**Product:** rescue quadcopter

**Who and why**
- Fire and rescue services search at night, speak to people they cannot reach, and carry small loads to them.
- A small special-equipment workshop builds the aircraft to order, 60 a year, and repairs it itself.

**What it does**
- Carries a spotlight that the pilot can aim in flight from level to straight down.
- Carries a loudspeaker, and a camera whose tilt is set by hand as far as straight down.
- Carries 10 kg of payload.
- Hovers for 20 minutes with its own equipment and no payload.
- Keeps thrust of at least 1.5 times its weight at full payload.

**Handling**
- No more than 18 kg ready to fly, without payload, so two people can lift it.
- Flies from a clear square of 1.8 m.
- Packs into a vehicle space of 800 x 1,300 mm, 800 mm high, with its equipment on.
- One person sets it up, and changes the batteries while it stands on the ground, without tools.
- On level ground all equipment stays at least 30 mm clear.
- One button on the aircraft cuts all motors.

**Must fit**
- Existing payload gear clamps on two parallel round rails, 12 mm in diameter and 156 mm apart.
- The camera is an action camera with the usual two-finger hinge: fingers 3 mm thick, M5 screw.

**Environment**
- Outdoors in rain and dust, IP55.
- High-visibility red.

**Cost**
- A premium product. Reliability and repair come before price, but tooling must suit the small volume.

# The design

**1. Loads that size the aircraft**

I allow 15.6 kg ready to fly. With 10 kg of payload that is 25.6 kg, or 251 N. Four rotors at an estimated 110 N each give 440 N, 1.75 times the weight. This sets three load cases:
- 110 N up at each motor.
- 3 g on everything that hangs below, from the landing that follows. Full thrust without payload gives slightly less, 440 / 153 = 2.9 g.
- A landing at three times the weight, which I assume: 188 N a leg with the payload centred, and 270 N on a rear leg with the payload at its rear stops, which moves the centre of mass 61 mm aft.

**2. Propeller size against endurance and the 1.8 m square**

Two 22.2 V, 16 Ah packs in series hold 710 Wh. With 711 mm propellers I estimate 1,750 W in a hover, so 20 minutes take 583 Wh, 82% of the charge.
- 610 mm propellers need about 1,750 x 711 / 610 = 2,040 W. That is 680 Wh in 20 minutes and leaves almost no reserve.
- 813 mm propellers with the same gap between tips sweep 1,834 mm, too much for the square.

The motors stand 919 mm apart along each side. The tips clear by 208 mm and sweep 1,630 mm.

The motors drive the propellers directly. With the payload centred, a loaded hover takes 3.7 x 62.8 / 110 = 2.1 N m against 2.5 N m rated. With it at the rear stops, the rear motors take 2.1 x 521 / 460 = 2.4 N m, only 4% below their rating, so their temperature must be tested there. Full thrust takes 3.7 N m against a 4.2 N m peak. Each rotor runs in two 12 x 24 x 6 mm bearings.

**3. Getting a 1.6 m aircraft into an 800 mm space**

With fixed arms and folded blades the motors alone span 919 + 83 = 1,002 mm. The arms must shorten or fold. A hinge at the hull would pass 35 N m through one joint: over 30 mm of depth, about 1.2 kN. An arm that slides into the hull spreads the same moment between a collar and a piston 78 mm apart, and the piston sees 110 x 325 / 78 = 460 N. I choose sliding arms with a 210 mm stroke and bought folding propellers.

- **Arm:** carbon tube, 30 x 27 mm. At the collar's edge, 110 N x 319 mm = 35 N m over 912 mm³ gives 38 MPa.
- **Guide:** aluminium tube, 35 x 32 mm, with a slot along its top. At the outer cradle 51 N m acts on about 1,000 mm³, net of slot and dowel hole: 51 MPa, more at the hole's edge. 6061-T6 yields near 275 MPa.
- **Key:** 6.98 mm in a 7.05 mm slot. It keeps the motor upright, and the slot's ends stop the stroke.
- **Collar:** a slit band drawn shut by a hand lever.
- **Motor leads:** a coil inside each arm takes up the stroke.

**4. A metal frame inside a plastic skin**

Two aluminium plates, 2 and 1.5 mm thick, lie 44 mm apart. Pairs of cradles between them hold each guide at 70 and 188 mm from the centre. Over that 118 mm the outer pair takes 110 x 580 / 118 = 541 N, the inner 431 N. Twelve posts carry landing gear and payload straight to the lower plate, through the hull's floor.

The hull therefore carries no clamping force at these joints and can be 2 mm formed ASA. Its halves share one tool, which suits 120 halves a year better than an injection mould. Their holes differ, and are routed.

**5. Cooling without opening the hull**

Four motor controllers inside a sealed hull need a way out for their heat. Open vents would let in rain. Two finned heat sinks close gasketed hatches in the belly, with two controllers on each. For 55 W at 40 K over about 0.058 m² of surface, the air must take 24 W/m²K. The heat sinks hang about 110 mm outside the nearest rotor's disc, so in a hover only air drawn along by the wash reaches them; their temperature is to be tested.

**6. Payload rails and batteries on one hanging path**

Upper rails hang from four posts. Four M4 tie rods carry the battery pod and the lower payload rails from them. Metal posts pass through the pod's walls, so the rods squeeze no plastic.

The lower rails' rear hangers stop the payload's clamps 155 mm behind the middle. Behind them a bonded sleeve fills each rail as far as the speaker's clamp, and the rail ends 2 mm after that.

The worst place is an upper rail at its rear hanger, with the payload at these stops. Half of 10 kg at 3 g is 147 N, which puts 147 x 225 / 232 = 143 N on the rear tie rod; pod and packs add about 37 N. That 180 N, 62 mm behind the hanger, gives 11.2 N m at a drilled section of about 68 mm³, or 164 MPa. The upper rails are 7075-T6, which yields near 480 MPa.

The packs slide out to starboard between the legs, behind a door with two thumb screws, and plug onto blind-mate docks. A hatch in the hull's top would put them under the electronics.

**7. Lamp, camera and loudspeaker**

The lamp tilts in a yoke between a geared servo and a ball bearing. Even 20 mm out of balance, 0.7 kg at 3 g needs 0.41 N m against 1.2 N m rated. The camera's fingers sit between three prongs, on an M5 thumb screw. The speaker hangs from a cross bar at the rear.

**8. Legs that leave room below**

Carbon tubes, 25 x 23 mm, join in printed nylon fittings. At the hull clamp's edge the worst landing gives 270 N x 161 mm = 43 N m over 435 mm³, 100 MPa in the cross tube. The lamp's lowest point passes 39 mm above the ground.

**9. Power and leads**

The docks' leads rise through grommets and sealed glands to the power board, the plus lead by way of a main switch with a 200 A slow fuse. The lid's stop button opens that switch. One plugged cable serves all equipment under the hull.

**Making it**
- Hull and pod halves: thermoformed ASA, drafted or domed to leave the tool, then routed.
- Frame plates, lid, yoke plates, tray and gaskets: laser-cut, so they stay flat.
- Cradles, collars, motor mounts, hangers and clamps: milled from bar.
- Posts, spacers, pistons, keys, plugs, rail sleeves and collar pins: turned.
- Guides, rails and heat sinks: sawn from stock sections, then drilled in jigs; the guides' slots are milled.
- Antenna housing, battery bay, door and gear fittings: nylon powder printing, which needs no tools for hollow shapes.
- Bought: motors, propellers, carbon tubes, packs, docks, electronics, lamp, servo, camera, speaker, levers and fasteners.

**Assembly**
1. Bond and pin collars to guides; push in the arms from inside and fit their keys.
2. Clamp on the motors.
3. Build the frame round the arms; bond and bolt the cradles.
4. Fit board, switch and avionics, and set the frame in the lower shell.
5. Plug in the controllers and close the belly with the heat sinks.
6. Fit the landing gear, bond on the upper shell, and close lid and antenna housing.
7. Hang rails and pod; add lamp, camera and speaker.
8. Check the motors' directions on a bench supply, then fit propellers and packs.

In service a heat sink comes off with eight screws and brings its two controllers.

**Check against the brief**
- Payload 10 kg: to be tested. The upper rails reach 164 MPa at worst, and more at the hole's edge, so the whole hanging path is to be proof-loaded. In 6061-T6, which yields near 275 MPa, they would have a margin of only 1.7, too thin for a load overhead. 7075-T6 gives 2.9 but costs more.
- Thrust 1.5 times weight: 1.75 expected for 10 s with the payload centred, to be tested; missed after that. With the payload 235 mm aft, on longer and bare rails, it would fall to about 1.46 and miss the target, so heavy loads belong near the middle. The stops on the lower rails keep the load within 155 mm of it, as long as its weight lies between its clamps: the centre of mass then moves 61 mm, and 1.75 x 460 / 521 = 1.55. That is only 3% over the target on an estimated thrust, so it must be tested with the load at the stops too. Full thrust draws about 200 A. A 125 A fuse could blow and drop the aircraft, so it is rated 200 A, and the leads set the limit: a loaded hover at 80 A warms their 8.4 mm² of copper by an estimated 50 K, and 200 A adds almost 4 K each second. The flight controller must therefore end full thrust after 10 s and then hold the current to 100 A, which is still to be programmed. On a day of 40 °C that keeps the leads near 130 °C, where silicone insulation stands 200 °C; their temperature at the glands is to be measured, and sets how soon full thrust may return: at 100 A they stay near 120 °C, and a second burst would start from there. Thrust grows with the current to the power of 2/3, so 100 A lifts only (100 / 80)^(2/3) = 1.16 times the weight, and 1.5 times takes about 147 A. The aircraft therefore keeps the target in bursts only. This miss stays open: lasting thrust needs thicker leads and motors rated for at least 3.7 x 94 / 110 x 521 / 460 = 3.6 N m, which covers a load at the rear stops, unless bursts are enough for the buyer, who must still be asked.
- Hover 20 minutes: expected with 18% left, to be tested. At full payload about 3,550 W empties the packs in 12 minutes.
- Mass 18 kg: met, 15.6 kg.
- Square of 1.8 m: met, 1.63 m.
- Packed size: met, about 705 x 1,140 x 724 mm, with blades folded to front and rear.
- Set-up without tools: met, four levers and eight blades.
- Battery change without tools: to be tested. It needs none, but the rear pack passes a leg with only 1.7 mm to spare. An elbow 58 mm long would clear the pack by 0.3 mm, which the pack's 0.3 mm play in the bay uses up, so the elbow is 55 mm long and clears it by 2.6 mm. Its socket still holds the leg over 39 mm: the worst landing's 270 N x 97 mm = 26 N m presses on the nylon with about 4 MPa, roughly a tenth of its strength. Nearly out, the pack can also swing against the leg, so changing it must be tried with the most play.
- Ground clearance 30 mm: met, 39 mm.
- Lamp and camera tilt: met, the lamp from level to 90° down, the camera to 100° down. The lamp's ends are set by its servo, with no hard stop.
- Stop button: met, it cuts the supply of all four motors. But a hand reaches it between turning tips 208 mm apart. Before release a guarded switch on the pilot's transmitter must cut the motors too; the model doesn't show one yet.
- Rails and camera hinge: met, 12 mm rails 156 mm apart, and 3.3 mm gaps for the 3 mm fingers on an M5 screw.
- IP55: to be tested. The pod is lapped and drained; its packs and docks are sealed themselves.
- High-visibility red: painted red, but the buyer must still name the shade that counts as high-visibility.
- Loudspeaker: carried, 15 W; whether it is heard over the rotors is to be tested.
- Repair: arms, motors, controllers and landing gear unscrew. Guides and frame are bonded together inside a bonded hull, so a way to change them must be worked out.
- Cost: not costed. Tooling is three forming tools, one for the hull and two for the pod, and some jigs; they and the parts are to be priced before release.

Weak spots:
- The lever is each arm's only lock, and nothing senses it. If it slips, the propeller strikes the hull, so the need for a sure lock is missed. Each collar must be made longer to hold a sealed indexing plunger, which snaps into the arm's wall at full reach, stops short of the lead inside and is pulled out by hand; the tube's strength at that hole is to be worked out. The model below doesn't have this plunger yet, and that holds up its release.
- The collar's 8 mm bond on the guide carries the arm's load and needs a test. If the glue fails, two 3 mm pins through both walls, 1.2 mm clear of the sliding arm, hold the collar. It takes 110 + 460 = 570 N about 16 mm beyond them, which puts 570 x 16 / 35 = 260 N on each pin and about 90 MPa on the guide's wall. The pins are to be tested without glue.
- Landing shock on the printed fittings is untested. A broken leg would tip turning propellers, so drop tests at full payload, hung as far aft as the stops allow, must come first.
- With all equipment and full payload the aircraft passes 25 kg, a common class limit. The buyer must be asked whether his permit covers 25.6 kg; if not, the payload or the aircraft must get lighter.

design.py (build123d, millimetres) builds the pieces and their assembly, and ends with product, the parts list, where each made piece names the folder of its shop programs. Its other words: bodies: what moves as one, the first standing still; joins: how the copies of a body hold; joints: a tree, each at 0 in the pose drawn; stops: copies that meet at the end of a range; cables: drawn only; order: each copy with the way it comes from, and how far; show: about six seconds of the product at work; carries: the load of its use; yearly: how many are made in a year; spec: the ratings, loads, sizes and flows of such a product; drives: what moves each axis; tools: tool points with their payload; balances: it walks, flies, swims or balances. Part 1 of 4:

FILE: design.py
"""Rescue quadcopter with sliding arms, folding propellers, spotlight, camera and loudspeaker. +y is forward."""
import functools
import math

from build123d import *


# Hull: a round saucer with four cones, and a deck above and below
ARM_Z = 475
ARM_ANGLES = (45, 135, 225, 315)  # front right, front left, rear left, rear right
HULL_R, HULL_H = 254, 76
DECK_W, DECK_L, DECK_R, DECK_H, DECK_DRAFT = 340, 366, 76, 86, 5
CONE_ROOT, CONE_BELLY, CONE_TIP = (150, 60), (240, 48), (302, 20.3)  # distance from the centre, radius
CONE_BLEND, DECK_BLEND, DECK_EDGE = 14, 8, 6
SHELL_WALL, BOND_LINE, SEAM_GAP = 2, 0.15, 0.2  # between the hull's halves, and between the pod's
HATCH = (292, 318, 53)  # width, length, corner
BAND_H, BAND_T, BAND_ARC, BAND_GLUE = 16, 2.5, 46, 0.1
CONE_GASKET, CONE_GASKET_T, CONE_GASKET_SET = (41, 34.6), 4, 2.7  # diameters; free and squeezed
POST_FOOT, POST_HOLE = (12, 1.5), 8.8  # each post passes through the floor, bedded in sealant, so its screw clamps metal only

# Heat sinks, which close two hatches in the belly and carry the motor controllers
SINK, SINK_T, SINK_X, SINK_WINDOW = (72, 200, 2), 3, 124, (50, 176, 8)
SINK_FIN, SINK_FIN_X, SINK_RIB = (1.5, 12), (-26, -20, -14, -8, 0, 8, 14, 20, 26), (7, 6)
SINK_SCREW_X, SINK_SCREW_Y, SINK_THREAD = 30.5, (31, 93), 6
ESC, ESC_Y, ESC_PITCH, UNIT_SEAT = (67, 38, 19), 36, 48, 11
MOTOR_PLUG, MOTOR_PLUG_NOSE, MOTOR_PLUG_AT = (15.5, 16), (12, 7, 8), (2, 8.5)  # it lies on the controller's top
CONTACT_GRIP = 0.02  # a side: every plug is tight in its socket, where its contacts spring

# Lid and antenna housing
LID = (326, 352, 70)
LID_T, RING_T = 1.2, 4
LID_SCREW_EDGE, LID_SCREW_SIDE = 7.5, 51
LID_WINDOW = (136, 178, 16)
GASKET_T, GASKET_SET, GASKET_HOLE = 3, 2, 2.6  # free and squeezed; the holes close round the screws
DOUBLER, DOUBLER_WINDOW, DOUBLER_T = (181, 216, 8), (155, 190, 12), 3
STOP_AT, STOP_HOLE, BREATHER_AT, BREATHER_D = (122, 0), 22.3, (-118, 0), 3
FLANGE, FLANGE_T = (177, 212, 6), 2
HOOD_W, HOOD_L, HOOD_H, HOOD_CREST_Y, HOOD_DRAFT, HOOD_EDGE, HOOD_WALL = 156, 202, 92, -16, 4, 22, 1.5
TOWER_Y, TOWER_D, TOWER_H, TOWER_DRAFT, TOWER_EDGE = -63, 62, 158, 3, 4
FIN_W, FIN_TOE, FIN_TOE_R, FIN_KNEE_Y, FIN_H, FIN_KNEE_R, FIN_EDGE, FIN_BLEND, HOOD_BLEND = 23, (102, 25), 70, 24, 153, 52, 9, 6, 4
WINDOW, WINDOW_Z, WINDOW_T = (25, 29), 23, 2
KNOB_AT, KNOB_D, KNOB_STEM, FLANGE_NOTCH_AT, FLANGE_NOTCH_D = (81.5, 97), 16, 6, (0, 104.8), 4.5
RECEIVER, RECEIVER_PITCH, RECEIVER_BOSS = (48, 16), 36, (8, 8)  # it hangs from the tower's roof
LOOP_AT, LOOP_Z = (14, 38), (16, 42)  # the housing's two leads lie folded under its hood, so it lifts clear of the aerials while they are plugged in

# Centre frame
CRADLE_R = (70, 188)
CRADLE_W, CRADLE_H, CRADLE_T, CRADLE_BOLT_Y, CRADLE_TOP_Y, KEY_WAY = 52, 22, 14, 22, 14.5, (10, 19.5, 3.2)
LOWER_PLATE_T, UPPER_PLATE_T = 2, 1.5
PLATE_HALF, PLATE_ARM_R, PLATE_ARM_W, PLATE_SPOKE_W, PLATE_RIM, PLATE_EYE_D = 135, 210, 62, 56, 12, 64
POST_D, SPACER_AT = 8, (128, 40)
BOARD, BOARD_T, BOARD_SCREW, BOARD_LIFT, BOARD_OUTLET_AT = (124, 128, 6), 2, 40, 8, (53, 9)
PORTS = {"minus": (-32, 53), "plus": (10, 53), "payload": (44, 54), "computer": (54, 26), "video": (54, -26), "flight": (-6, -30), "backup": (53, 40)}  # on the board
TRAY, TRAY_T, TRAY_POST_AT, TRAY_POST_H, DAMPER_H = (128, 170, 12), 2, (54, 76), 30, 10
TERMINAL_ROWS, TERMINAL_PITCH, TERMINAL_HOLE = 6, 2.54, 1.5  # press-fit power elements, M8, 250 A
SIGNAL_PLUG, SIGNAL_PLUG_OUT, SIGNAL_PLUG_Z = (7, 3.5, 4), 2, 8
MAIN_SWITCH, MAIN_SWITCH_AT, MAIN_SWITCH_PITCH = (50, 30, 16), (0, 118), 36
MINUS_AT, PLUS_AT, PAYLOAD_AT, VENT_AT, M12_HOLE = (-52, 72), (-26, 72), (0, 72), (-60, -60), 12.5  # in the hull's floor
LEAD_R, LEAD_SADDLE_R, BUNG, BUNG_SQUEEZE = 9, 17.5, (31, 10), 0.9  # the four motor leads turn down through the lower plate's eye, and are held there

# Sliding arms
MOTOR_R, STROKE = 650, 210
ARM_D, ARM_WALL, TUBE_WALL, ARM_ROOT_R, ARM_END_R = 30, 1.5, 1, 251, 675
GUIDE_D, GUIDE_WALL, GUIDE_ROOT_R = 35, 1.5, 36
KEY_R, KEY_D, KEY_HOLE, KEY_SLOT_W, KEY_SEAT, KEY_L = 261, 6.98, 7, 7.05, 12.5, 4.8
DOWEL_D, DOWEL_L, DOWEL_SLIP, DOWEL_SUNK = 3, 8, 3.03, 0.3  # dowels clock guide and motor mount, and so set each rotor upright
PISTON_D, PISTON_HEAD, PISTON_SPIGOT, PISTON_SPIGOT_D, PISTON_BORE = 31.75, 8, 20, 26.95, 16.5
COLLAR_L, COLLAR_D, COLLAR_BAND_D, COLLAR_STEP = 26, 39, 37, 14
COLLAR_SOCKET, WIPER_LAND, WIPER_D, WIPER_W, SLIDE_PLAY, GUIDE_GLUE = 8, 1.5, 33.4, 2.5, 0.2, 0.2
COLLAR_PIN_R, COLLAR_PIN_L = 16.2, 3.2  # from the arm's axis to the pin's inner end, which stays out of the guide's bore
COLLAR_PIN_GRIP = 0.02  # the collar's holes are reamed so much smaller than the pins
LUG_Y, LUG_H, LEVER_Y, SLIT_W, CROSS_SLIT_W, CROSS_SLIT_Y = 29, 16, 23.5, 2.5, 1, 2
LEVER_ANGLES = (70, 180, 0, -65)
MOUNT_L, MOUNT_W, MOUNT_H, MOUNT_T, MOUNT_CORNER, SADDLE_T, SADDLE_BOLT_Y = 52, 44, 20, 3, 2, 10, 18.5
CAP_EAR, CAP_R, CLAMP_GAP = 10, 18, 0.3
LEAD_X, LEAD_D, LEAD_HOLE = -35, 7, 12  # where the motor's lead enters the arm
COIL_SPAN, COIL_R, COIL_TURNS, CORE_D = (270, 588), 10, 8, 3.4  # inside the arm the lead is a retractile coil, which closes up as the arm slides in
PLUG_L, PLUG_D, PLUG_BORE, PLUG_LIP = 12, 26.8, 24.5, 1

# Motors and folding propellers
MOTOR_D, MOTOR_CAN_H, MOTOR_H, MOTOR_BOSS_D = 83, 35, 44, 30
MOTOR_PCD, BELL_PCD, BELL_SPIGOT_D = 32, 20, 10
STATOR_D, STATOR_Z, STATOR_H, SLOTS, POLES, SHAFT_D, MOTOR_BEARING_Z = 73, 9, 18, 36, 42, 12, (4, 23)
ROTOR_ANGLES = (-38, 40, -45, 36)
PROP_D, PIVOT_X, PIVOT_HOLE, BUSH_D = 711, 35, 5.2, 8
HUB_W, HUB_END_R, HUB_FLOOR, HUB_GAP, HUB_BLOCK_X, HUB_PLATE_T, HUB_RECESS = 28, 10, 4, 11, 22, 3.5, 1
ROOT_D, ROOT_T, ROOT_RIB, THRUST_WASHER = 22, 9, (42, 12, 2), (18, 8.1, 1)
BLADE_ROWS = (  # distance from the pivot, leading edge, trailing edge, pitch angle, thickness
    (7, 8, -8, 0, 8), (16, 12, -14, 5, 7), (30, 16, -23, 13, 5.5), (48, 19, -40, 18, 4.6),
    (110, 19, -35, 15, 4.2), (190, 17, -27, 11, 3.4), (270, 14, -18, 8, 2.6), (312, 12, -13, 7, 2.1),
    (PROP_D / 2 - PIVOT_X, 5, -10, 7, 1.4))
BLADE_LAND, BLADE_CAMBER = 0.8, 0.05  # with this camber a rotor lifts 110 N at 4200 rpm, and takes 3.7 N m

# Landing gear
GEAR_D, GEAR_Y, CROSS_Z, SKID_X, SKID_Z, SPLAY = 25, 140, 368, 311, 18, 15.5
SLEEVE_WALL, ELBOW_WALL, ELBOW_WEB, PRINT_PLAY, SLEEVE_LEAD_IN = 3, 4, 8, 0.3, 0.8
GEAR_CLAMP_X, GEAR_CLAMP_L, GEAR_EAR_X, GEAR_EAR_Y, GEAR_EAR_T, LIMITER_D, LIMITER_HEAD = 133, 34, 126, 21, 6, 8, (10.5, 1)
ELBOW_L, ELBOW_STOP, ELBOW_BAND = 55, 16, 41  # any longer, and it would be in the rear pack's way
TEE_IN, TEE_OUT, TEE_UP, TEE_STOP, TEE_BAND = 38, 50, 55, 15, 39
FOOT_Y, FOOT_SOCKET, FOOT_W, FOOT_BAND = 212, 32, 24, 11
FOOT_SIDE = ((22, 15), (68, 38), (78, 29), (62, -8), (48, -SKID_Z), (34, -SKID_Z), (22, -15))
PINCH_W, PINCH_L, PINCH_OUT, PINCH_SLIT, PINCH_RELIEF = 12, 10, 4.3, 2, 1

# Payload rails and battery pod
RAIL_D, RAIL_WALL, RAIL_X, UPPER_RAIL_Z, LOWER_RAIL_Z = 12, 2, 78, 346, 242
UPPER_RAIL_Y, LOWER_RAIL_Y = (-185, 185), (-224, 110)
RAIL_STOP_D, RAIL_STOP_PLAY = 16, 0.5  # sleeves that keep the payload's clamps in front of the rear hangers
HANGER_Y, HANGER_R, HANGER_TOP, HANGER_BOSS, HANGER_SLIT = 100, 9, 12, 12, 2.5
CLAMP_D, CLAMP_L, CLAMP_STEM, CLAMP_LUG, CLAMP_LUG_W, CLAMP_SCREW_Z, CLAMP_SLIT = 17, 14, 16, 15, 10.5, 11, 1
BOBBIN_D, BOBBIN_WAIST, BOBBIN_H = 15, 9, 11
POD_W, POD_L, POD_R, POD_Y, POD_DRAFT = 215, 308, 24, -59, 3
POD_TOP_H, POD_TOP_EDGE, POD_BOTTOM_H, POD_BOTTOM_EDGE, POD_WALL, POD_SCREW_Z, POD_SCREW_HOLE = 38, 14, 20, 8, 2, (12, -8), 2.5
POD_POST_Y, POD_POST_D, POD_SPIGOT_D, POD_POST_HOLE, TIE_ROD_L, TIE_ROD_GRIP = (-162, 70), 10, 7, 7.5, 115, 8
GROMMET_HOLE, SUPPLY_D, JUNCTION_AT, DRAIN_D, DRAIN_X, DRAIN_END_Y = 10, 6.5, (0, 76), 4, 45, (-195, 78)
LAP_Z, LAP_T, LINK_BOSS, LINK_PILOT = (-7, 8), 1.5, (14, 7, 4), 1.8  # the rim behind the pod's seam, and its bosses

# Two packs slide out between the legs, through a door in the pod's starboard wall
PACK, PACK_EDGE, PACK_GAP, BAY_Y, BAY_WALL, BAY_FLOOR, BAY_DIVIDER, BAY_END_T = (190, 90, 48), 6, 1, -31.5, 1.6, 1.5, 8, 2.5
DOOR_X, DOOR_L, DOOR_CORNER, DOOR_FRAME_T, DOOR_SCREW_Z, DOOR_SEAT, DOOR_SCREW_HEAD = 98, 196, 6, 3, 11, 4, (12, 4.5)
PAD, PAD_Y = (16, 30, 2), 18  # only the pads touch the packs
DOCK, DOCK_NOSE, DOCK_REACH, DOCK_PITCH = (62, 24, 6.5), (44, 16), 10, 54

# Spotlight, camera and loudspeaker
YOKE_Y, YOKE_X, YOKE_W, YOKE_WAIST, YOKE_T, CHEEK_T, CHEEK_END_R = 89, 88, 42, 24, 3, 3, 15
BLOCK, BLOCK_TOP_Y, BLOCK_SIDE_Y = (6, 38, 8), 15, 9
LAMP_Z, LAMP_TILT, LAMP_D, LAMP_FACE, LAMP_BACK = 116, -15, 137, 34, 46
LAMP_BOSS_X, LAMP_BOSS_AT, LAMP_ARM_X, LAMP_ARM_T = 52, (-35, 10), 78, 2
SERVO, SERVO_SCREW_AT, HORN_D, HORN_PCD = (38, 20, 42), (6, 22), 19, 13
IDLER_D, IDLER_OD, IDLER_W, IDLER_SHOULDER_D, IDLER_SEAT = 5, 13, 4, 7.4, 13.03
CAMERA, CAMERA_Y, CAMERA_Z, CAMERA_DROP, CAMERA_CLAMP_Y, CAMERA_PLATE_T, CAMERA_SCREW_X = (71, 28, 55), 190, 302, 14, 170, 3, 16
CAMERA_TILT = -20
CAMERA_LEAD_Z, CAMERA_LOOP = -8, (118, 332)  # the lead leaves the camera's back where it swings clear of the plate, and its loop gives the whole tilt
FINGER_T, FINGER_R, FINGER_PITCH, FORK_GAP = 3, 7.5, 6.2, 9.5  # action camera finger mount, M5
SPEAKER, SPEAKER_Z, BAR_D, BAR_Y, BAR_Z, BAR_HALF = (90, 38, 124), 163, 18, -215, 187, 88
SPEAKER_BACK, SPEAKER_SCREW_X, SPEAKER_TEE_IN, SPEAKER_TEE_SEAT = 16, 24, 31, 16
BAR_PLUG_GRIP = 0.08

# Holes for metric screws
CLEAR = {2.5: 2.9, 3: 3.4, 4: 4.5, 5: 5.5}
PITCH = {2.5: 0.45, 3: 0.5, 4: 0.7, 5: 0.8}
CLINCH_HOLE, INSERT_HOLE, INSERT_DEPTH, LEAD_IN = 4.2, 4, 6.5, 0.4
COUNTERSINK = 2.24  # ISO 10642, in diameters

# Heights and places that follow
DECK_Z, FLOOR_Z = ARM_Z + DECK_H, ARM_Z - DECK_H
LID_Z, GASKET_GIVE = DECK_Z + GASKET_SET, (GASKET_T - GASKET_SET) / 2  # gaskets are drawn free, and give as much at each face
HOOD_Z = LID_Z + LID_T + GASKET_SET
LOWER_PLATE_Z, UPPER_PLATE_Z = ARM_Z - CRADLE_H - LOWER_PLATE_T, ARM_Z + CRADLE_H
POST_L, SINK_Z = LOWER_PLATE_Z - FLOOR_Z, FLOOR_Z - GASKET_SET
RECEIVER_Z = TOWER_H - HOOD_WALL - RECEIVER_BOSS[1]
COLLAR_R = CONE_TIP[0] + CONE_GASKET_SET
BOARD_Z, TRAY_Z = UPPER_PLATE_Z + BOARD_LIFT, UPPER_PLATE_Z + TRAY_POST_H + DAMPER_H
GUIDE_L, ARM_L = COLLAR_R + COLLAR_SOCKET - GUIDE_ROOT_R, ARM_END_R - ARM_ROOT_R
LEVER_X = (COLLAR_STEP + CROSS_SLIT_W + COLLAR_L) / 2
SADDLE_X = (MOUNT_L - SADDLE_T) / 2
HUB_H = HUB_FLOOR + HUB_GAP
BLADE_Z = HUB_FLOOR + HUB_GAP / 2
ELBOW_X = SKID_X - (CROSS_Z - SKID_Z) * math.tan(math.radians(SPLAY))
CROSS_L, SKID_L = 2 * (ELBOW_X - ELBOW_STOP), 2 * (FOOT_Y + FOOT_SOCKET)
LEG_L = (CROSS_Z - SKID_Z) / math.cos(math.radians(SPLAY)) - ELBOW_STOP - TEE_STOP
POD_TOP_Z = UPPER_RAIL_Z - CLAMP_STEM - BOBBIN_H
SEAM_Z = POD_TOP_Z - POD_TOP_H
POD_BOTTOM_Z = SEAM_Z - SEAM_GAP - POD_BOTTOM_H
POD_POST_L, PACK_Z = POD_TOP_Z - POD_BOTTOM_Z, POD_BOTTOM_Z + POD_WALL + BAY_FLOOR + PACK[2] / 2
PACK_Y = [BAY_Y + s * (BAY_DIVIDER / 2 + PRINT_PLAY + PACK[1] / 2) for s in (1, -1)]
PACK_X = DOOR_X - PACK_GAP
DOCK_X = PACK_X - PACK[0] - PACK_GAP - BAY_END_T
HANGER_H = POD_BOTTOM_Z - LOWER_RAIL_Z
HANGER_SPACER_L = FLOOR_Z - UPPER_RAIL_Z - HANGER_H
RAIL_STOP_Y = (BAR_Y + CLAMP_L / 2 + RAIL_STOP_PLAY, POD_POST_Y[0] - CLAMP_L / 2 - RAIL_STOP_PLAY)
YOKE_TOP_Z = LOWER_RAIL_Z - CLAMP_STEM - BOBBIN_H
CHEEK_H = YOKE_TOP_Z - YOKE_T - LAMP_Z
CAMERA_PLATE_Z = UPPER_RAIL_Z - CLAMP_STEM - CAMERA_PLATE_T
IDLER_REACH = YOKE_X + (CHEEK_T - IDLER_W) / 2 - LAMP_ARM_X - LAMP_ARM_T

UP = (Align.CENTER, Align.CENTER, Align.MIN)
DOWN = (Align.CENTER, Align.CENTER, Align.MAX)
FLIP = Rot(180, 0, 0)
ALONG_X, ALONG_Y = Rot(0, 90, 0), Rot(-90, 0, 0)  # turn +z onto +x or +y
SIDEWAYS = Plane.YZ.location  # a flat piece's x, y, z onto y, z, x
HULL_AXES = Plane.XY.rotated((0, 0, -45))  # a shell lies with its cones along x and y; these are the aircraft's axes in it


def polar(r, angle, side=0.0):
    """The point r out along that angle, and side to the left of it."""
    c, s = math.cos(math.radians(angle)), math.sin(math.radians(angle))
    return (r * c - side * s, r * s + side * c)


def corners(x, y):
    return [(x, y), (-x, y), (-x, -y), (x, -y)]


def bolt_circle(d):
    return [polar(d / 2, a) for a in (45, 135, 225, 315)]


LID_RIM = (LID[0] / 2 - LID_SCREW_EDGE, LID[1] / 2 - LID_SCREW_EDGE)
LID_CORNER = (LID[2] - LID_SCREW_EDGE) * (1 - math.sqrt(0.5))
LID_SCREWS = corners(LID_RIM[0], LID_SCREW_SIDE) + corners(LID_SCREW_SIDE, LID_RIM[1]) + corners(LID_RIM[0] - LID_CORNER, LID_RIM[1] - LID_CORNER)
KNOBS = corners(*KNOB_AT)
GEAR_POSTS = corners(GEAR_EAR_X, GEAR_Y - GEAR_EAR_Y) + corners(GEAR_EAR_X, GEAR_Y + GEAR_EAR_Y)
HANGER_POSTS = corners(RAIL_X, HANGER_Y)
POSTS = GEAR_POSTS + HANGER_POSTS
SIDES = [a - 45 for a in ARM_ANGLES]
SPACERS = [polar(SPACER_AT[0], a, SPACER_AT[1]) for a in SIDES]
CRADLE_BOLTS, CRADLE_TOPS = ([polar(r, a, s * y) for a in ARM_ANGLES for r in CRADLE_R for s in (-1, 1)] for y in (CRADLE_BOLT_Y, CRADLE_TOP_Y))
GUIDE_DOWELS = [polar(CRADLE_R[1], a) for a in ARM_ANGLES]
SINK_SCREWS = [at for y in SINK_SCREW_Y for at in corners(SINK_SCREW_X, y)]
ESC_SCREWS = [(0, i * ESC_Y + j * ESC_PITCH / 2) for i in (-1, 1) for j in (-1, 1)]  # on a heat sink
BOARD_SCREWS, TRAY_POSTS = corners(BOARD_SCREW, BOARD_SCREW), corners(*TRAY_POST_AT)
MAIN_SWITCH_SCREWS = [(MAIN_SWITCH_AT[0] + s * MAIN_SWITCH_PITCH / 2, MAIN_SWITCH_AT[1]) for s in (-1, 1)]
GLANDS = [MINUS_AT, PLUS_AT]
RECEIVER_SCREWS = [(s * RECEIVER_PITCH / 2, TOWER_Y) for s in (-1, 1)]
POD_POSTS = [(s * RAIL_X, y) for y in POD_POST_Y for s in (-1, 1)]
AVIONICS = {  # size, place on the tray, distance between its two screws
    "Flight controller": ((94, 44, 16), (0, 0), 76), "Computer": ((86, 34, 20), (0, 66), 70), "Data radio": ((60, 20, 12), (0, 35), 44),
    "Control radio": ((40, 28, 12), (-36, -48), 26), "Video radio": ((40, 28, 12), (36, -48), 26)}
AVIONICS_SCREWS = [(x + s * pitch / 2, y) for _, (x, y), pitch in AVIONICS.values() for s in (-1, 1)]
SOCKETS = {  # each unit's sockets: the face that they are in, and their place along it
    "Flight controller": {"backup": ("right", -13.5), "rear right": ("right", -4.5), "front right": ("right", 4.5), "computer": ("right", 13.5),
                          "rear left": ("left", -4.5), "front left": ("left", 4.5), "switch": ("left", 13.5),
                          "light": ("rear", -13), "power": ("rear", -3), "receiver": ("rear", 7), "data": ("top", -26, 12), "control": ("top", -30, -12)},
    "Computer": {"power": ("right", 5), "flight": ("right", -6), "video": ("top", 34, -8)},
    "Data radio": {"flight": ("top", -14, 3)}, "Control radio": {"flight": ("top", 6, 9)}, "Video radio": {"power": ("right", 0), "computer": ("top", -2, 9)}}


def tapped(at, d, depth):
    """A blind tapped hole below the place given: the thread, and three pitches of tap drill with its point."""
    core = d - PITCH[d]
    with Locations(at):
        Cylinder(d / 2, depth, align=DOWN, mode=Mode.SUBTRACT)
        Cylinder(core / 2, depth + 3 * PITCH[d], align=DOWN, mode=Mode.SUBTRACT)
    with Locations(at * Pos(0, 0, -depth - 3 * PITCH[d]) * FLIP):
        Cone(core / 2, 0, 0.3 * core, align=UP, mode=Mode.SUBTRACT)


def rod(at, d, length, mode=Mode.ADD):
    """A round boss, or a hole, from the place given along its z."""
    with Locations(at):
        Cylinder(d / 2, length, align=UP, mode=mode)


def lead_in(at, d, width=SLEEVE_LEAD_IN):
    """A chamfer at the mouth of a bore that runs from the place given along its z."""
    with Locations(at):
        Cone(d / 2 + width, d / 2, width, align=UP, mode=Mode.SUBTRACT)


def sleeve_bore(at, d, depth, through=False):
    """A tube's socket in a printed sleeve, with a lead-in at each open end."""
    rod(at, d, depth, Mode.SUBTRACT)
    for mouth in (at, at * Pos(0, 0, depth) * FLIP)[:1 + through]:
        lead_in(mouth, d)


def keyed(width, height, play=0.0):
    """The section of a plug, which goes in one way only."""
    with BuildSketch() as outline:
        Trapezoid(width + 3 * play, height + 2 * play, 75)
    return outline.sketch


def hexagon(across_flats):
    with BuildSketch() as outline:
        RegularPolygon(across_flats / 2, 6, major_radius=False)
    return outline.sketch


def rounded(width, length, corner):
    with BuildSketch() as outline:
        RectangleRounded(width, length, corner)
    return outline.sketch


def pinch(at, tube_d):
    """A pinch band in a printed sleeve: z along the tube, the lug toward x, an M3 screw along y and a pocket for its nut."""
    r = tube_d / 2
    with Locations(at * Pos(r - 1, 0, 0)):
        Box(PINCH_OUT + 4.9, PINCH_W, PINCH_L, align=(Align.MIN, Align.CENTER, Align.CENTER))
    rod(at * Pos(0, 0, -PINCH_L), tube_d + PRINT_PLAY, 2 * PINCH_L, Mode.SUBTRACT)
    with Locations(at * Pos(r, 0, 0)):
        Box(2 * r, PINCH_SLIT, PINCH_L + PINCH_RELIEF, mode=Mode.SUBTRACT)
    with Locations(*[at * Pos(r, 0, s * (PINCH_L + PINCH_RELIEF) / 2) for s in (-1, 1)]):
        Box(2 * r, 2 * tube_d, PINCH_RELIEF, mode=Mode.SUBTRACT)
    rod(pinch_screw(at, tube_d) * FLIP, CLEAR[3], PINCH_W, Mode.SUBTRACT)
    rod(pinch_screw(at, tube_d), 6.2, 5, Mode.SUBTRACT)
    extrude(pinch_nut(at, tube_d) * Pos(0, 0, 2.4) * hexagon(5.8), -7.4, mode=Mode.SUBTRACT)


def pinch_screw(at, tube_d):
    return at * Pos(tube_d / 2 + PINCH_OUT, PINCH_W / 2, 0) * ALONG_Y


def pinch_nut(at, tube_d):
    return pinch_screw(at, tube_d) * Pos(0, 0, -PINCH_W) * Rot(0, 0, 30)


def frame_at(origin, x, z):
    return Plane(origin, x, z).location


# ---- Hull

def hull_skin(inset=0.0, beyond=0.0):
    """Half of the hull, dome up, inset from the outside; its cones may run on beyond their tips."""
    with BuildPart() as skin:
        with BuildSketch(Plane.XZ.rotated((0, 0, 45))):
            Ellipse(HULL_R - inset, HULL_H - inset)
            Rectangle(2 * HULL_R, 4 * HULL_H, align=(Align.MIN, Align.CENTER), mode=Mode.INTERSECT)
        revolve(axis=Axis.Z)
        flank = Edge.make_three_point_arc(*[(x, -r) for x, r in (CONE_ROOT, CONE_BELLY, CONE_TIP)])
        centre, radius, end = flank.arc_center, flank.radius - inset, CONE_TIP[0] + beyond
        outline = [(x, centre.Y - math.sqrt(radius ** 2 - (x - centre.X) ** 2)) for x in (CONE_ROOT[0], CONE_BELLY[0], end)]
        for angle in (0, 90, 180, 270):
            side = Plane.XZ.rotated((0, 0, angle))
            with BuildSketch(side):
                with BuildLine():
                    ThreePointArc(*outline)
                    Polyline(outline[-1], (end, 0), (CONE_ROOT[0], 0), outline[0])
                make_face()
            revolve(axis=Axis((0, 0, 0), side.x_dir))
        fillet(skin.edges().filter_by(GeomType.BSPLINE), CONE_BLEND + inset)
        with BuildSketch(HULL_AXES.offset(DECK_H - inset)):
            RectangleRounded(DECK_W - 2 * inset, DECK_L - 2 * inset, DECK_R - inset)
        extrude(amount=-(DECK_H - inset - 10), taper=-DECK_DRAFT)
        fillet(skin.edges(Select.NEW), DECK_BLEND + inset)
        fillet(skin.faces().sort_by(Axis.Z)[-1].edges(), DECK_EDGE - inset)
        split(bisect_by=Plane.XY)
    return skin.part


@functools.cache
def hull_half():
    """Both halves come off one tool."""
    with BuildPart() as half:
        add(hull_skin())
        add(hull_skin(SHELL_WALL, 2), mode=Mode.SUBTRACT)
        split(bisect_by=Plane.XY.offset(BOND_LINE / 2))
    return half.part


def make_upper_shell():
    with BuildPart() as shell:
        add(hull_half())
        with BuildSketch(HULL_AXES.offset(DECK_H)):
            RectangleRounded(*HATCH)
            with Locations(*LID_SCREWS):
                Circle(CLEAR[3] / 2)
        extrude(amount=-2 * SHELL_WALL, mode=Mode.SUBTRACT)
    return shell.part


FLOOR_HOLES = ([(at, POST_HOLE) for at in POSTS] + [(at, M12_HOLE) for at in (*GLANDS, PAYLOAD_AT, VENT_AT)]
               + [((s * SINK_X + x, y), CLEAR[3]) for s in (-1, 1) for x, y in SINK_SCREWS])


def make_lower_shell():
    with BuildPart() as shell:
        add(hull_half())
        with BuildSketch(HULL_AXES.offset(DECK_H)):
            for (x, y), d in FLOOR_HOLES:
                with Locations((-x, y)):  # this half lies upside down
                    Circle(d / 2)
            with Locations((-SINK_X, 0), (SINK_X, 0)):
                RectangleRounded(*SINK_WINDOW)
        extrude(amount=-2 * SHELL_WALL, mode=Mode.SUBTRACT)
    return shell.part


def make_seam_band():
    """Bonded across the seam from inside"""
    r, h = HULL_R - SHELL_WALL - BAND_GLUE, HULL_H - SHELL_WALL - BAND_GLUE
    with BuildPart() as band:
        with BuildSketch(Plane.XZ.rotated((0, 0, -BAND_ARC / 2))):
            Ellipse(r, h)
            with Locations((-BAND_T, 0)):
                Ellipse(r, h, mode=Mode.SUBTRACT)
            Rectangle(2 * HULL_R, BAND_H, align=(Align.MIN, Align.CENTER), mode=Mode.INTERSECT)
        revolve(axis=Axis.Z, revolution_arc=BAND_ARC)
    return band.part


def flat(outline, thickness, holes=()):
    """A flat piece from its outline, with round holes given as (places, diameter)."""
    with BuildPart() as plate:
        with BuildSketch():
            add(outline)
            for places, d in holes:
                with Locations(*places):
                    Circle(d / 2, mode=Mode.SUBTRACT)
        extrude(amount=thickness)
    return plate.part


def rim(outer, inner):
    with BuildSketch() as outline:
        RectangleRounded(*outer)
        RectangleRounded(*inner, mode=Mode.SUBTRACT)
    return outline.sketch


def make_lid():
    return flat(rim(LID, LID_WINDOW), LID_T, [(LID_SCREWS, CLEAR[3]), (KNOBS, CLINCH_HOLE), ([STOP_AT], STOP_HOLE), ([BREATHER_AT], BREATHER_D)])


def make_lid_gasket():
    return flat(rim(LID, HATCH), GASKET_T, [(LID_SCREWS, GASKET_HOLE)])


def make_lid_doubler():
    """Bonded under the lid, which would otherwise bow away from the housing's gasket between the knobs"""
    return flat(rim(DOUBLER, DOUBLER_WINDOW), DOUBLER_T, [(KNOBS, 7)])


def make_cone_gasket():
    return ring(*CONE_GASKET, CONE_GASKET_T)


def make_nut_ring():
    """Bonded under the deck's rim, with a brass insert for each lid screw"""
    return flat(rim(tuple(v - k for v, k in zip(LID, (2, 2, 1))), HATCH), RING_T, [(LID_SCREWS, INSERT_HOLE)])


def sink_section():
    """A stock profile, fins down, with a rib for the controllers' screws."""
    with BuildSketch() as section:
        for (width, height), places in (((SINK[0], 0), [0]), (SINK_RIB, [0]), (SINK_FIN, SINK_FIN_X)):
            with Locations(*[(x, 0) for x in places]):
                Rectangle(width, SINK_T + height, align=(Align.CENTER, Align.MAX))
    return section.sketch


def make_heat_sink():
    with BuildPart() as sink:
        extrude(Plane.XZ * sink_section(), SINK[1] / 2, both=True)
        for x, y in SINK_SCREWS:
            rod(Pos(x, y, 0) * FLIP, CLEAR[3], SINK_T, Mode.SUBTRACT)
        for x, y in ESC_SCREWS:
            tapped(Pos(x, y, 0), 3, SINK_THREAD)
    return sink.part


def make_sink_gasket():
    return flat(rim(SINK, SINK_WINDOW), GASKET_T, [(SINK_SCREWS, CLEAR[3])])


def make_sink_ring():
    """Bonded on the hull's floor, with a brass insert for each of the heat sink's screws"""
    return flat(rim(SINK, SINK_WINDOW), RING_T, [(SINK_SCREWS, INSERT_HOLE)])


def make_housing_gasket():
    return flat(rim(FLANGE, (HOOD_W - 8, HOOD_L - 8, HOOD_EDGE)), GASKET_T, [(KNOBS, GASKET_HOLE)])


def hood_skin(inset=0.0):
    """The housing without its flange: an arched hood, the receiver's tower and the aerial's fin."""
    half, lean = HOOD_W / 2 - inset, HOOD_H * math.tan(math.radians(HOOD_DRAFT))
    with BuildPart() as skin:
        with BuildSketch(Plane.YZ):
            with BuildLine():
                EllipticalCenterArc((HOOD_CREST_Y, 0), HOOD_L / 2 - HOOD_CREST_Y - inset, HOOD_H - inset, start_angle=0, arc_size=90)
                EllipticalCenterArc((HOOD_CREST_Y, 0), HOOD_L / 2 + HOOD_CREST_Y - inset, HOOD_H - inset, start_angle=90, arc_size=90)
                Line((inset - HOOD_L / 2, 0), (HOOD_L / 2 - inset, 0))
            make_face()
        extrude(amount=HOOD_W, both=True)
        with BuildSketch(Plane.XZ):
            Polygon((-half, 0), (half, 0), (half - 2 * lean, 2 * HOOD_H), (2 * lean - half, 2 * HOOD_H), align=None)
        extrude(amount=HOOD_L, both=True, mode=Mode.INTERSECT)
        fillet([e for e in skin.edges() if abs(e.center().X) > half / 2 and e.center().Z > 1], HOOD_EDGE - inset)
    with BuildPart() as tower:
        with Locations((0, TOWER_Y, 0)):
            Cone(TOWER_D / 2 - inset + TOWER_H * math.tan(math.radians(TOWER_DRAFT)), TOWER_D / 2 - inset, TOWER_H - inset, align=UP, rotation=(0, 0, 90))
        fillet(tower.faces().sort_by(Axis.Z)[-1].edges(), TOWER_EDGE - inset)
    with BuildPart() as fin:
        with BuildSketch(Plane.YZ) as side:
            Polygon((TOWER_Y, -HOOD_H), (FIN_TOE[0], -HOOD_H), FIN_TOE, (FIN_KNEE_Y, FIN_H), (TOWER_Y, FIN_H), align=None)
            fillet(side.vertices().group_by(Axis.Y)[-1].sort_by(Axis.X)[-1], FIN_KNEE_R)
            fillet(side.vertices().group_by(Axis.X)[-1].sort_by(Axis.Y)[-1], FIN_TOE_R)
            if inset:
                offset(amount=-inset)
        extrude(amount=FIN_W / 2 - inset, both=True)
        fillet([e for e in fin.edges() if abs(e.center().X) > 1 and e.center().Z > 1 and e.center().Y > TOWER_Y + 5], FIN_EDGE - inset)
        split(bisect_by=Plane.XY)
    with BuildPart() as housing:
        add(tower.part)
        for part, radius in ((fin.part, FIN_BLEND), (skin.part, HOOD_BLEND)):
            add(part)
            if not inset:
                fillet([e for e in housing.edges(Select.NEW) if e.center().Z > 1], radius)
    return housing.part


WINDOW_AT = Pos(0, 2.4 - HOOD_L / 2, WINDOW_Z) * Rot(90 - TOWER_DRAFT, 0, 0)  # the window's seat, z outward


def make_housing():
    with BuildPart() as housing:
        add(flat(rounded(*FLANGE), FLANGE_T, [(KNOBS, CLEAR[3]), ([FLANGE_NOTCH_AT], FLANGE_NOTCH_D)]))
        add(hood_skin())
        add(hood_skin(HOOD_WALL), mode=Mode.SUBTRACT)
        with Locations(WINDOW_AT):
            Box(WINDOW[0] + 4, WINDOW[1] + 4, 3, align=DOWN)
            Box(WINDOW[0] + 0.4, WINDOW[1] + 0.4, 6, align=UP, mode=Mode.SUBTRACT)
            Box(WINDOW[0] - 6, WINDOW[1] - 6, 12, mode=Mode.SUBTRACT)
        for x, y in RECEIVER_SCREWS:
            rod(Pos(x, y, RECEIVER_Z), *RECEIVER_BOSS)
            rod(Pos(x, y, RECEIVER_Z), INSERT_HOLE, INSERT_DEPTH, Mode.SUBTRACT)
    return housing.part


def make_window():
    return flat(rounded(*WINDOW, 1), WINDOW_T)


# ---- Centre frame

def frame_outline(windows):
    """Four arms under the guides and four spokes, tied by a square rim."""
    with BuildSketch() as outline:
        Rectangle(2 * PLATE_HALF, 2 * PLATE_HALF)
        Rectangle(2 * (PLATE_HALF - PLATE_RIM), 2 * (PLATE_HALF - PLATE_RIM), mode=Mode.SUBTRACT)
        for angle in (0, 90):
            Rectangle(2 * PLATE_HALF, PLATE_SPOKE_W, rotation=angle)
            RectangleRounded(2 * PLATE_ARM_R, PLATE_ARM_W, 6, rotation=angle + 45)
        fillet(outline.faces()[0].vertices().filter_by(lambda v: max(abs(v.X), abs(v.Y)) < PLATE_HALF - 1), 4)
        Circle(PLATE_EYE_D / 2, mode=Mode.SUBTRACT)
        for r, angle, length, width in windows:
            with Locations(polar(r, angle)):
                RectangleRounded(length, width, 6, rotation=angle, mode=Mode.SUBTRACT)
    return outline.sketch


CABLE_WINDOWS = [(82, a, 36, 34) for a in SIDES]


def make_lower_plate():
    windows = [(r, a, 30, 30) for a in ARM_ANGLES for r in (98, 150)] + CABLE_WINDOWS
    return flat(frame_outline(windows), LOWER_PLATE_T, [(CRADLE_BOLTS + GUIDE_DOWELS, CLEAR[3]), (POSTS + SPACERS, CLEAR[4])])


def make_upper_plate():
    """Through its windows and holes a driver reaches the arms' key screws and the cradles' bolts."""
    windows = [(142, a, 66, 34) for a in ARM_ANGLES] + CABLE_WINDOWS
    holes = [(CRADLE_TOPS, CLEAR[3]), (SPACERS, CLEAR[4]), (BOARD_SCREWS + TRAY_POSTS + MAIN_SWITCH_SCREWS, CLINCH_HOLE), (CRADLE_BOLTS, 6.5)]
    return flat(frame_outline(windows), UPPER_PLATE_T, holes)


CRADLE_THREAD, CRADLE_TOP_THREAD = 9, 6


def cradle_half(key_way=False):
    """The guide runs along z, and the back, at +y, lies on a frame plate. The halves close solid and are bonded: a squeeze would shut the guide's slot."""
    with BuildPart() as cradle:
        with BuildSketch():
            Rectangle(CRADLE_W, CRADLE_H, align=(Align.CENTER, Align.MIN))
            Circle((GUIDE_D + GUIDE_GLUE) / 2, mode=Mode.SUBTRACT)
            if key_way:
                RectangleRounded(*KEY_WAY, align=(Align.CENTER, Align.MIN), mode=Mode.SUBTRACT)
        extrude(amount=CRADLE_T / 2, both=True)
    return cradle.part


def make_upper_cradle():
    with BuildPart() as cradle:
        add(cradle_half(key_way=True))
        for s in (-1, 1):
            rod(Pos(s * CRADLE_BOLT_Y, 0, 0) * ALONG_Y, CLEAR[3], CRADLE_H, Mode.SUBTRACT)
            tapped(Pos(s * CRADLE_TOP_Y, CRADLE_H, 0) * ALONG_Y, 3, CRADLE_TOP_THREAD)
    return cradle.part


def make_lower_cradle():
    """Drilled through, and tapped from both sides; the dowel stands in its middle."""
    with BuildPart() as cradle:
        add(cradle_half())
        for s in (-1, 1):
            tapped(Pos(s * CRADLE_BOLT_Y, CRADLE_H, 0) * ALONG_Y, 3, CRADLE_THREAD)
            tapped(Pos(s * CRADLE_BOLT_Y, 0, 0) * ALONG_Y * FLIP, 3, CRADLE_THREAD)
            rod(Pos(s * CRADLE_BOLT_Y, 0, 0) * ALONG_Y, 3 - PITCH[3], CRADLE_H, Mode.SUBTRACT)
        rod(ALONG_Y, DOWEL_D, CRADLE_H, Mode.SUBTRACT)
    return cradle.part


POST_THREAD = 12


def post(length):
    with BuildPart() as piece:
        Cylinder(POST_D / 2, length, align=UP)
        chamfer(piece.edges().filter_by(GeomType.CIRCLE), 0.4)
        tapped(Pos(0, 0, length), 4, POST_THREAD)
        tapped(FLIP, 4, POST_THREAD)
    return piece.part


def make_post():
    """Its foot stands on the hull's floor, and its end is flush with the floor's outside."""
    with BuildPart() as piece:
        add(post(POST_L))
        add(Pos(0, 0, SHELL_WALL) * ring(POST_FOOT[0], POST_D, POST_FOOT[1]))
    return piece.part


def make_spacer():
    return post(2 * CRADLE_H)


def make_lead_guide():
    """A bell mouth in the lower plate's eye: the motors' leads lie over its saddle, and a bung in its neck grips them."""
    throat, edge, neck, low = LEAD_R + LEAD_D / 2 + 0.5, (PLATE_EYE_D - 0.4) / 2, BUNG[0] / 2, -LOWER_PLATE_T
    top = CRADLE_H - LEAD_D / 2 - 0.5
    with BuildPart() as guide:
        with BuildSketch(Plane.XZ):
            with BuildLine():
                saddle = CenterArc((throat + LEAD_SADDLE_R, top - LEAD_SADDLE_R), LEAD_SADDLE_R, 180, -90)
                Polyline(saddle @ 1, (edge, top), (edge, 2), (edge + 3, 2), (edge + 3, 0), (edge, 0), (edge, low), (edge - 2, low), (edge - 2, top - 3), (neck + 3, top / 2),
                         (neck + 3, low - BUNG[1]), (neck + 1, low - BUNG[1]), (neck, low - BUNG[1] + 1), (neck, low), (throat, low), saddle @ 0)
            make_face()
        revolve(axis=Axis.Z)
    return guide.part


def make_tray():
    with BuildSketch() as outline:
        RectangleRounded(*TRAY)
        with Locations((0, -30)):
            SlotOverall(26, 10, mode=Mode.SUBTRACT)
    return flat(outline.sketch, TRAY_T, [(TRAY_POSTS + AVIONICS_SCREWS, CLEAR[3])])


TERMINAL_PINS = [tuple(at.position)[:2] for at in GridLocations(TERMINAL_PITCH, TERMINAL_PITCH, TERMINAL_ROWS, TERMINAL_ROWS)]


def make_power_board():
    pins = [(x + u, y + v) for x, y in (PORTS["plus"], PORTS["minus"]) for u, v in TERMINAL_PINS]
    return flat(rounded(*BOARD), BOARD_T, [(BOARD_SCREWS, 3.2), (pins, TERMINAL_HOLE)])


# ---- Arms

def tube(d, wall, length, holes=(), end_chamfer=0.0):
    """Along x from 0, with upright holes (x, diameter, through both walls or the top only)."""
    with BuildPart() as piece:
        with BuildSketch(Plane.YZ):
            Circle(d / 2)
            Circle(d / 2 - wall, mode=Mode.SUBTRACT)
        extrude(amount=length)
        if end_chamfer:
            chamfer(piece.edges().filter_by(GeomType.CIRCLE).group_by(SortBy.RADIUS)[-1], end_chamfer)
        for x, hole_d, through in holes:
            rod(Pos(x, 0, -d if through else 0), hole_d, 2 * d, Mode.SUBTRACT)
    return piece.part


ARM_HOLES = [(r - ARM_ROOT_R, d, False) for r, d in ((KEY_R, KEY_HOLE), (MOTOR_R + LEAD_X, LEAD_HOLE), (MOTOR_R, DOWEL_SLIP))]
SLOT_X, GUIDE_DOWEL_X = (KEY_R - STROKE - GUIDE_ROOT_R, KEY_R - GUIDE_ROOT_R), CRADLE_R[1] - GUIDE_ROOT_R


def make_arm_tube():
    return tube(ARM_D, ARM_WALL, ARM_L, ARM_HOLES, 0.8)


def make_guide():
    """The slot keys the arm, and its ends are the stops of the stroke"""
    with BuildPart() as guide:
        add(tube(GUIDE_D, GUIDE_WALL, GUIDE_L, [(GUIDE_L - COLLAR_SOCKET / 2, DOWEL_SLIP, True)]))
        with BuildSketch():
            with Locations((sum(SLOT_X) / 2, 0)):
                SlotCenterToCenter(STROKE, KEY_SLOT_W)
        extrude(amount=GUIDE_D, mode=Mode.SUBTRACT)
        rod(Pos(GUIDE_DOWEL_X, 0, 0) * FLIP, DOWEL_SLIP, GUIDE_D, Mode.SUBTRACT)
    return guide.part


def make_piston():
    """Its head runs in the guide, and its spigot sits in the arm. With the key out, the arm pulls off it, and the lead's plug follows through the bore"""
    with BuildPart() as piston:
        rod(Pos(0, 0, -PISTON_HEAD), PISTON_D, PISTON_HEAD)
        rod(Location(), PISTON_SPIGOT_D, PISTON_SPIGOT)
        rod(Pos(0, 0, -PISTON_HEAD), PISTON_BORE, PISTON_HEAD + PISTON_SPIGOT, Mode.SUBTRACT)
        for end in (0, -1):
            chamfer(piston.faces().sort_by(Axis.Z)[end].outer_wire().edges(), 1)
        key = Pos(0, 0, KEY_R - ARM_ROOT_R) * ALONG_X
        rod(key, 3, ARM_D, Mode.SUBTRACT)
        rod(key * Pos(0, 0, KEY_SEAT), KEY_HOLE, ARM_D, Mode.SUBTRACT)
    return piston.part


def make_key():
    """It pins the arm to its piston, and runs in the guide's slot"""
    return bush(KEY_D, CLEAR[3], KEY_L)


COLLAR_BORES, WIPER_Z = ((ARM_D + SLIDE_PLAY, COLLAR_L), (GUIDE_D + GUIDE_GLUE, COLLAR_SOCKET)), COLLAR_SOCKET + WIPER_LAND  # bores as diameter, depth


def collar_band():
    """The outline of the collar's slit band with its lug."""
    with BuildSketch() as outline:
        Circle(COLLAR_BAND_D / 2)
        Rectangle(LUG_Y, LUG_H, align=(Align.MIN, Align.CENTER))
        fillet(outline.vertices().group_by(Axis.X)[-2], 3.5)
        fillet(outline.vertices().group_by(Axis.X)[-1], 1)
    return outline.sketch


def make_collar():
    """Along z, outward; the lug points to +x, and the lever's screw comes from +y."""
    with BuildPart() as collar:
        Cylinder(COLLAR_D / 2, COLLAR_STEP, align=UP)
        extrude(Pos(0, 0, COLLAR_STEP) * collar_band(), COLLAR_L - COLLAR_STEP)
        for d, depth in COLLAR_BORES:
            rod(Location(), d, depth, Mode.SUBTRACT)
        rod(Pos(0, 0, WIPER_Z), WIPER_D, WIPER_W, Mode.SUBTRACT)
        chamfer(collar.faces().sort_by(Axis.Z)[0].inner_wires().edges(), LEAD_IN)
        chamfer(collar.faces().sort_by(Axis.Z)[-1].inner_wires().edges(), LEAD_IN)
        with Locations((CROSS_SLIT_Y, 0, COLLAR_STEP)):
            Box(LUG_Y, COLLAR_D, CROSS_SLIT_W, align=(Align.MIN, Align.CENTER, Align.MIN), mode=Mode.SUBTRACT)
            Box(LUG_Y, SLIT_W, COLLAR_L, align=(Align.MIN, Align.CENTER, Align.MIN), mode=Mode.SUBTRACT)
        screw = Pos(LEVER_Y, 0, LEVER_X) * ALONG_Y
        rod(screw, CLEAR[4], LUG_H, Mode.SUBTRACT)
        rod(screw * FLIP, 4, LUG_H, Mode.SUBTRACT)
        rod(Pos(0, -COLLAR_D, COLLAR_SOCKET / 2) * ALONG_Y, DOWEL_D - COLLAR_PIN_GRIP, 2 * COLLAR_D, Mode.SUBTRACT)
    return collar.part


def make_collar_pin():
    """It holds the collar on its guide if the glue fails"""
    with BuildPart() as pin:
        rod(Location(), DOWEL_D, COLLAR_PIN_L)
        chamfer(pin.edges().filter_by(GeomType.CIRCLE), 0.3)
    return pin.part


SADDLE_SCREWS, SADDLE_THREAD = corners(SADDLE_X, SADDLE_BOLT_Y), 9


def make_motor_mount():
    """A deck for the motor on two saddles; the arm runs along x."""
    with BuildPart() as mount:
        with BuildSketch(Plane.XY.offset(CLAMP_GAP)):
            RectangleRounded(MOUNT_L, MOUNT_W, MOUNT_CORNER)
        extrude(amount=MOUNT_H - CLAMP_GAP)
        Box(MOUNT_L - 2 * SADDLE_T, MOUNT_W, MOUNT_H - MOUNT_T, align=UP, mode=Mode.SUBTRACT)
        Cylinder(ARM_D / 2, MOUNT_L, rotation=(0, 90, 0), mode=Mode.SUBTRACT)
        for x, y in bolt_circle(MOTOR_PCD):
            rod(Pos(x, y, MOUNT_H - MOUNT_T), CLEAR[4], MOUNT_T, Mode.SUBTRACT)
        rod(Pos(0, 0, MOUNT_H - MOUNT_T), DOWEL_D, MOUNT_T, Mode.SUBTRACT)
        for x, y in SADDLE_SCREWS:
            tapped(Pos(x, y, CLAMP_GAP) * FLIP, 3, SADDLE_THREAD)
    return mount.part


CAP_SEAT_D = 6


def make_motor_cap():
    """The lower half of a saddle; the arm runs along z."""
    with BuildPart() as cap:
        with BuildSketch() as outline:
            Circle(CAP_R)
            Rectangle(MOUNT_W, 2 * CAP_EAR)
            fillet(outline.vertices().filter_by(lambda v: 1 < abs(v.X) < CAP_R and abs(v.Y) > 1), 3.5)
            with Locations((0, CLAMP_GAP)):
                Rectangle(2 * MOUNT_W, MOUNT_W, align=(Align.CENTER, Align.MIN), mode=Mode.INTERSECT)
            Circle(ARM_D / 2, mode=Mode.SUBTRACT)
        extrude(amount=SADDLE_T / 2, both=True)
        for s in (-1, 1):
            rod(Pos(s * SADDLE_BOLT_Y, 0, 0) * ALONG_Y, CLEAR[3], CAP_R, Mode.SUBTRACT)
            rod(Pos(s * SADDLE_BOLT_Y, CAP_EAR, 0) * ALONG_Y, CAP_SEAT_D, CAP_R, Mode.SUBTRACT)
    return cap.part


def make_end_plug():
    """Closes the arm and bears the outer saddle's squeeze."""
    with BuildPart() as plug:
        rod(Location(), ARM_D, PLUG_LIP)
        rod(FLIP, PLUG_D, PLUG_L)
        chamfer(plug.edges().sort_by(Axis.Z)[0], 0.5)
        rod(Pos(0, 0, PLUG_LIP) * FLIP, PLUG_BORE, PLUG_L, Mode.SUBTRACT)
    return plug.part

# ---- Propellers, bought whole and balanced

def hub_outline():
    """Widest in the middle, round about each pivot."""
    with BuildSketch() as outline:
        with BuildLine():
            for s in (-1, 1):
                end = CenterArc((s * PIVOT_X, 0), HUB_END_R, 90 * (1 - s) - 77, 154)
                TangentArc(end @ 1, -(end @ 0), tangent=end % 1)
        make_face()
    return outline.sketch


HUB_PANEL, HUB_PANEL_Y = (34, 9, 2), 12.5


def make_hub():
    with BuildPart() as hub:
        extrude(hub_outline(), HUB_H)
        with Locations(*[(s * (HUB_BLOCK_X + PIVOT_X), 0, HUB_FLOOR) for s in (-1, 1)]):
            Box(2 * PIVOT_X, 2 * HUB_W, HUB_GAP, align=UP, mode=Mode.SUBTRACT)
        with BuildSketch():
            Circle(BELL_SPIGOT_D / 2)
            with Locations(*bolt_circle(BELL_PCD)):
                Circle(CLEAR[3] / 2)
            with Locations((-PIVOT_X, 0), (PIVOT_X, 0)):
                Circle(PIVOT_HOLE / 2)
        extrude(amount=HUB_H, mode=Mode.SUBTRACT)
        chamfer(hub.faces().sort_by(Axis.Z)[0].inner_wires().sort_by(SortBy.LENGTH)[-1].edges(), LEAD_IN)
        for s in (-1, 1):  # a sunk panel in each flank
            extrude(Plane.XZ.offset(s * HUB_PANEL_Y) * Pos(0, HUB_H / 2) * rounded(*HUB_PANEL), s * HUB_W, mode=Mode.SUBTRACT)
    return hub.part


HUB_RECESS_SIZE, PIVOT_SEAT_D = (54, 22, 9), 10


def make_hub_plate():
    with BuildPart() as plate:
        add(flat(hub_outline(), HUB_PLATE_T, [(bolt_circle(BELL_PCD), CLEAR[3]), ([(-PIVOT_X, 0), (PIVOT_X, 0)], PIVOT_HOLE)]))
        with BuildSketch(Plane.XY.offset(HUB_PLATE_T)):
            RectangleRounded(*HUB_RECESS_SIZE)
            with Locations((-PIVOT_X, 0), (PIVOT_X, 0)):
                Circle(PIVOT_SEAT_D / 2)
        extrude(amount=-HUB_RECESS, mode=Mode.SUBTRACT)
    return plate.part


def bush(d, bore, length):
    with BuildPart() as piece:
        Cylinder(d / 2, length, align=UP)
        chamfer(piece.edges().filter_by(GeomType.CIRCLE), 0.3)
        rod(Location(), bore, length, Mode.SUBTRACT)
    return piece.part


def make_blade_bush():
    """The blade turns on it, with its root drawn tight between two washers"""
    return bush(BUSH_D, PIVOT_HOLE, HUB_GAP)


def chord_ends(row, hand):
    """Leading and trailing edge of a blade's section, as (y, z)."""
    _, lead, trail, pitch, _ = row
    slope = math.tan(math.radians(pitch))
    return Vector(hand * lead, lead * slope), Vector(hand * trail, trail * slope)


def aerofoil(row, hand):
    lead, trail = chord_ends(row, hand)
    shape = ((0, 0, 0), (0.06, 0.55, 0.28), (0.3, 1, 0.94), (0.65, 0.65, 0.83), (1, 0, 0))  # along the chord: shares of thickness and camber
    camber = BLADE_CAMBER * (trail - lead).length * min(row[0] / BLADE_ROWS[4][0], 1)
    with BuildSketch(Plane.YZ.offset(row[0])) as section:
        with BuildLine():
            faces = [Spline(*[lead + (trail - lead) * t + Vector(0, camber * c + s * (BLADE_LAND + (row[4] - BLADE_LAND) * f) / 2) for t, f, c in shape]) for s in (1, -1)]
            for end in (0, 1):
                Line(faces[0] @ end, faces[1] @ end)
        make_face()
    return section.sketch


def blade(hand):
    """Along x from its pivot; hand 1 turns anticlockwise seen from above."""
    sections = [aerofoil(row, hand) for row in BLADE_ROWS]
    with BuildPart() as piece:
        loft(sections[:4])
        loft(sections[3:-1])
        loft(sections[-2:])
        with BuildSketch():
            Circle(ROOT_D / 2)
        extrude(amount=ROOT_T / 2, both=True, taper=1)
        with BuildSketch():  # the rib that runs out from the root
            with Locations((ROOT_RIB[0] / 2, hand * 2)):
                RectangleRounded(*ROOT_RIB)
        extrude(amount=ROOT_T / 2, taper=3)
        Cylinder(BUSH_D / 2 + 0.025, ROOT_T, mode=Mode.SUBTRACT)
    return piece.part


def make_anticlockwise_blade():
    return blade(1)


def make_clockwise_blade():
    return blade(-1)


# ---- Landing gear

SLEEVE_D, SOCKET_D = GEAR_D + 2 * SLEEVE_WALL, GEAR_D + PRINT_PLAY
LEG_WAY = Vector(math.sin(math.radians(SPLAY)), 0, -math.cos(math.radians(SPLAY)))
GEAR_CLAMP_BAND = frame_at((GEAR_CLAMP_L / 2 - 7.5, 0, 0), (0, 0, 1), (1, 0, 0))
ELBOW_BANDS = [frame_at((-ELBOW_BAND, 0, 0), (0, 0, 1), (1, 0, 0)), frame_at(LEG_WAY * ELBOW_BAND, (-LEG_WAY.Z, 0, LEG_WAY.X), LEG_WAY)]
TEE_BANDS = [frame_at((0, TEE_BAND, 0), (0, 0, 1), (0, 1, 0)), frame_at((0, 0, TEE_BAND + 3), (0, -1, 0), (0, 0, 1))]
FOOT_BAND_AT = frame_at((0, FOOT_BAND, 0), (0, 0, 1), (0, 1, 0))


def make_cross_tube():
    return tube(GEAR_D, TUBE_WALL, CROSS_L, end_chamfer=LEAD_IN)


def make_leg():
    return tube(GEAR_D, TUBE_WALL, LEG_L, end_chamfer=LEAD_IN)


def make_skid():
    return tube(GEAR_D, TUBE_WALL, SKID_L, end_chamfer=LEAD_IN)


def make_gear_clamp():
    """A sleeve on the cross tube, with a pad that is screwed to two posts through the hull's floor."""
    ear, rise = GEAR_EAR_X - GEAR_CLAMP_X, FLOOR_Z - CROSS_Z
    with BuildPart() as clamp:
        rod(Pos(-GEAR_CLAMP_L / 2, 0, 0) * ALONG_X, SLEEVE_D, GEAR_CLAMP_L)
        with BuildSketch(Plane.XY.offset(rise)):
            with Locations((ear, 0)):
                SlotCenterToCenter(2 * GEAR_EAR_Y, 16, rotation=90)
        extrude(amount=-GEAR_EAR_T)
        with Locations((ear, 0, 0)):
            Box(16, GEAR_D, rise, align=UP)
        sleeve_bore(frame_at((-GEAR_CLAMP_L / 2, 0, 0), (0, 0, 1), (1, 0, 0)), SOCKET_D, GEAR_CLAMP_L, through=True)
        for s in (-1, 1):
            rod(Pos(ear, s * GEAR_EAR_Y, rise) * FLIP, LIMITER_D + PRINT_PLAY, GEAR_EAR_T, Mode.SUBTRACT)
        pinch(GEAR_CLAMP_BAND, GEAR_D)
    return clamp.part


def make_elbow():
    """The cross tube comes from -x; the leg leaves downward and outward."""
    with BuildPart() as elbow:
        with BuildLine() as bend:
            FilletPolyline((-ELBOW_L, 0, 0), (0, 0, 0), LEG_WAY * ELBOW_L, radius=GEAR_D / 2 + ELBOW_WALL + 2)
        with BuildSketch(Plane.YZ.offset(-ELBOW_L)):
            Circle(GEAR_D / 2 + ELBOW_WALL)
        sweep(path=bend.line)
        heel = LEG_WAY * (ELBOW_L - 6) + Vector(LEG_WAY.Z, 0, -LEG_WAY.X) * (GEAR_D / 2 + 2)
        with BuildSketch(Plane.XZ):
            with BuildLine():
                web = RadiusArc((heel.X, heel.Z), (6 - ELBOW_L, -GEAR_D / 2 - 2), -48)
                Polyline(web @ 1, (-8, -8), web @ 0)
            make_face()
        extrude(amount=ELBOW_WEB / 2, both=True)
        for way in (Vector(-1, 0, 0), LEG_WAY):
            sleeve_bore(Plane(way * ELBOW_L, z_dir=-way).location, SOCKET_D, ELBOW_L - ELBOW_STOP)
        for band in ELBOW_BANDS:
            pinch(band, GEAR_D)
    return elbow.part
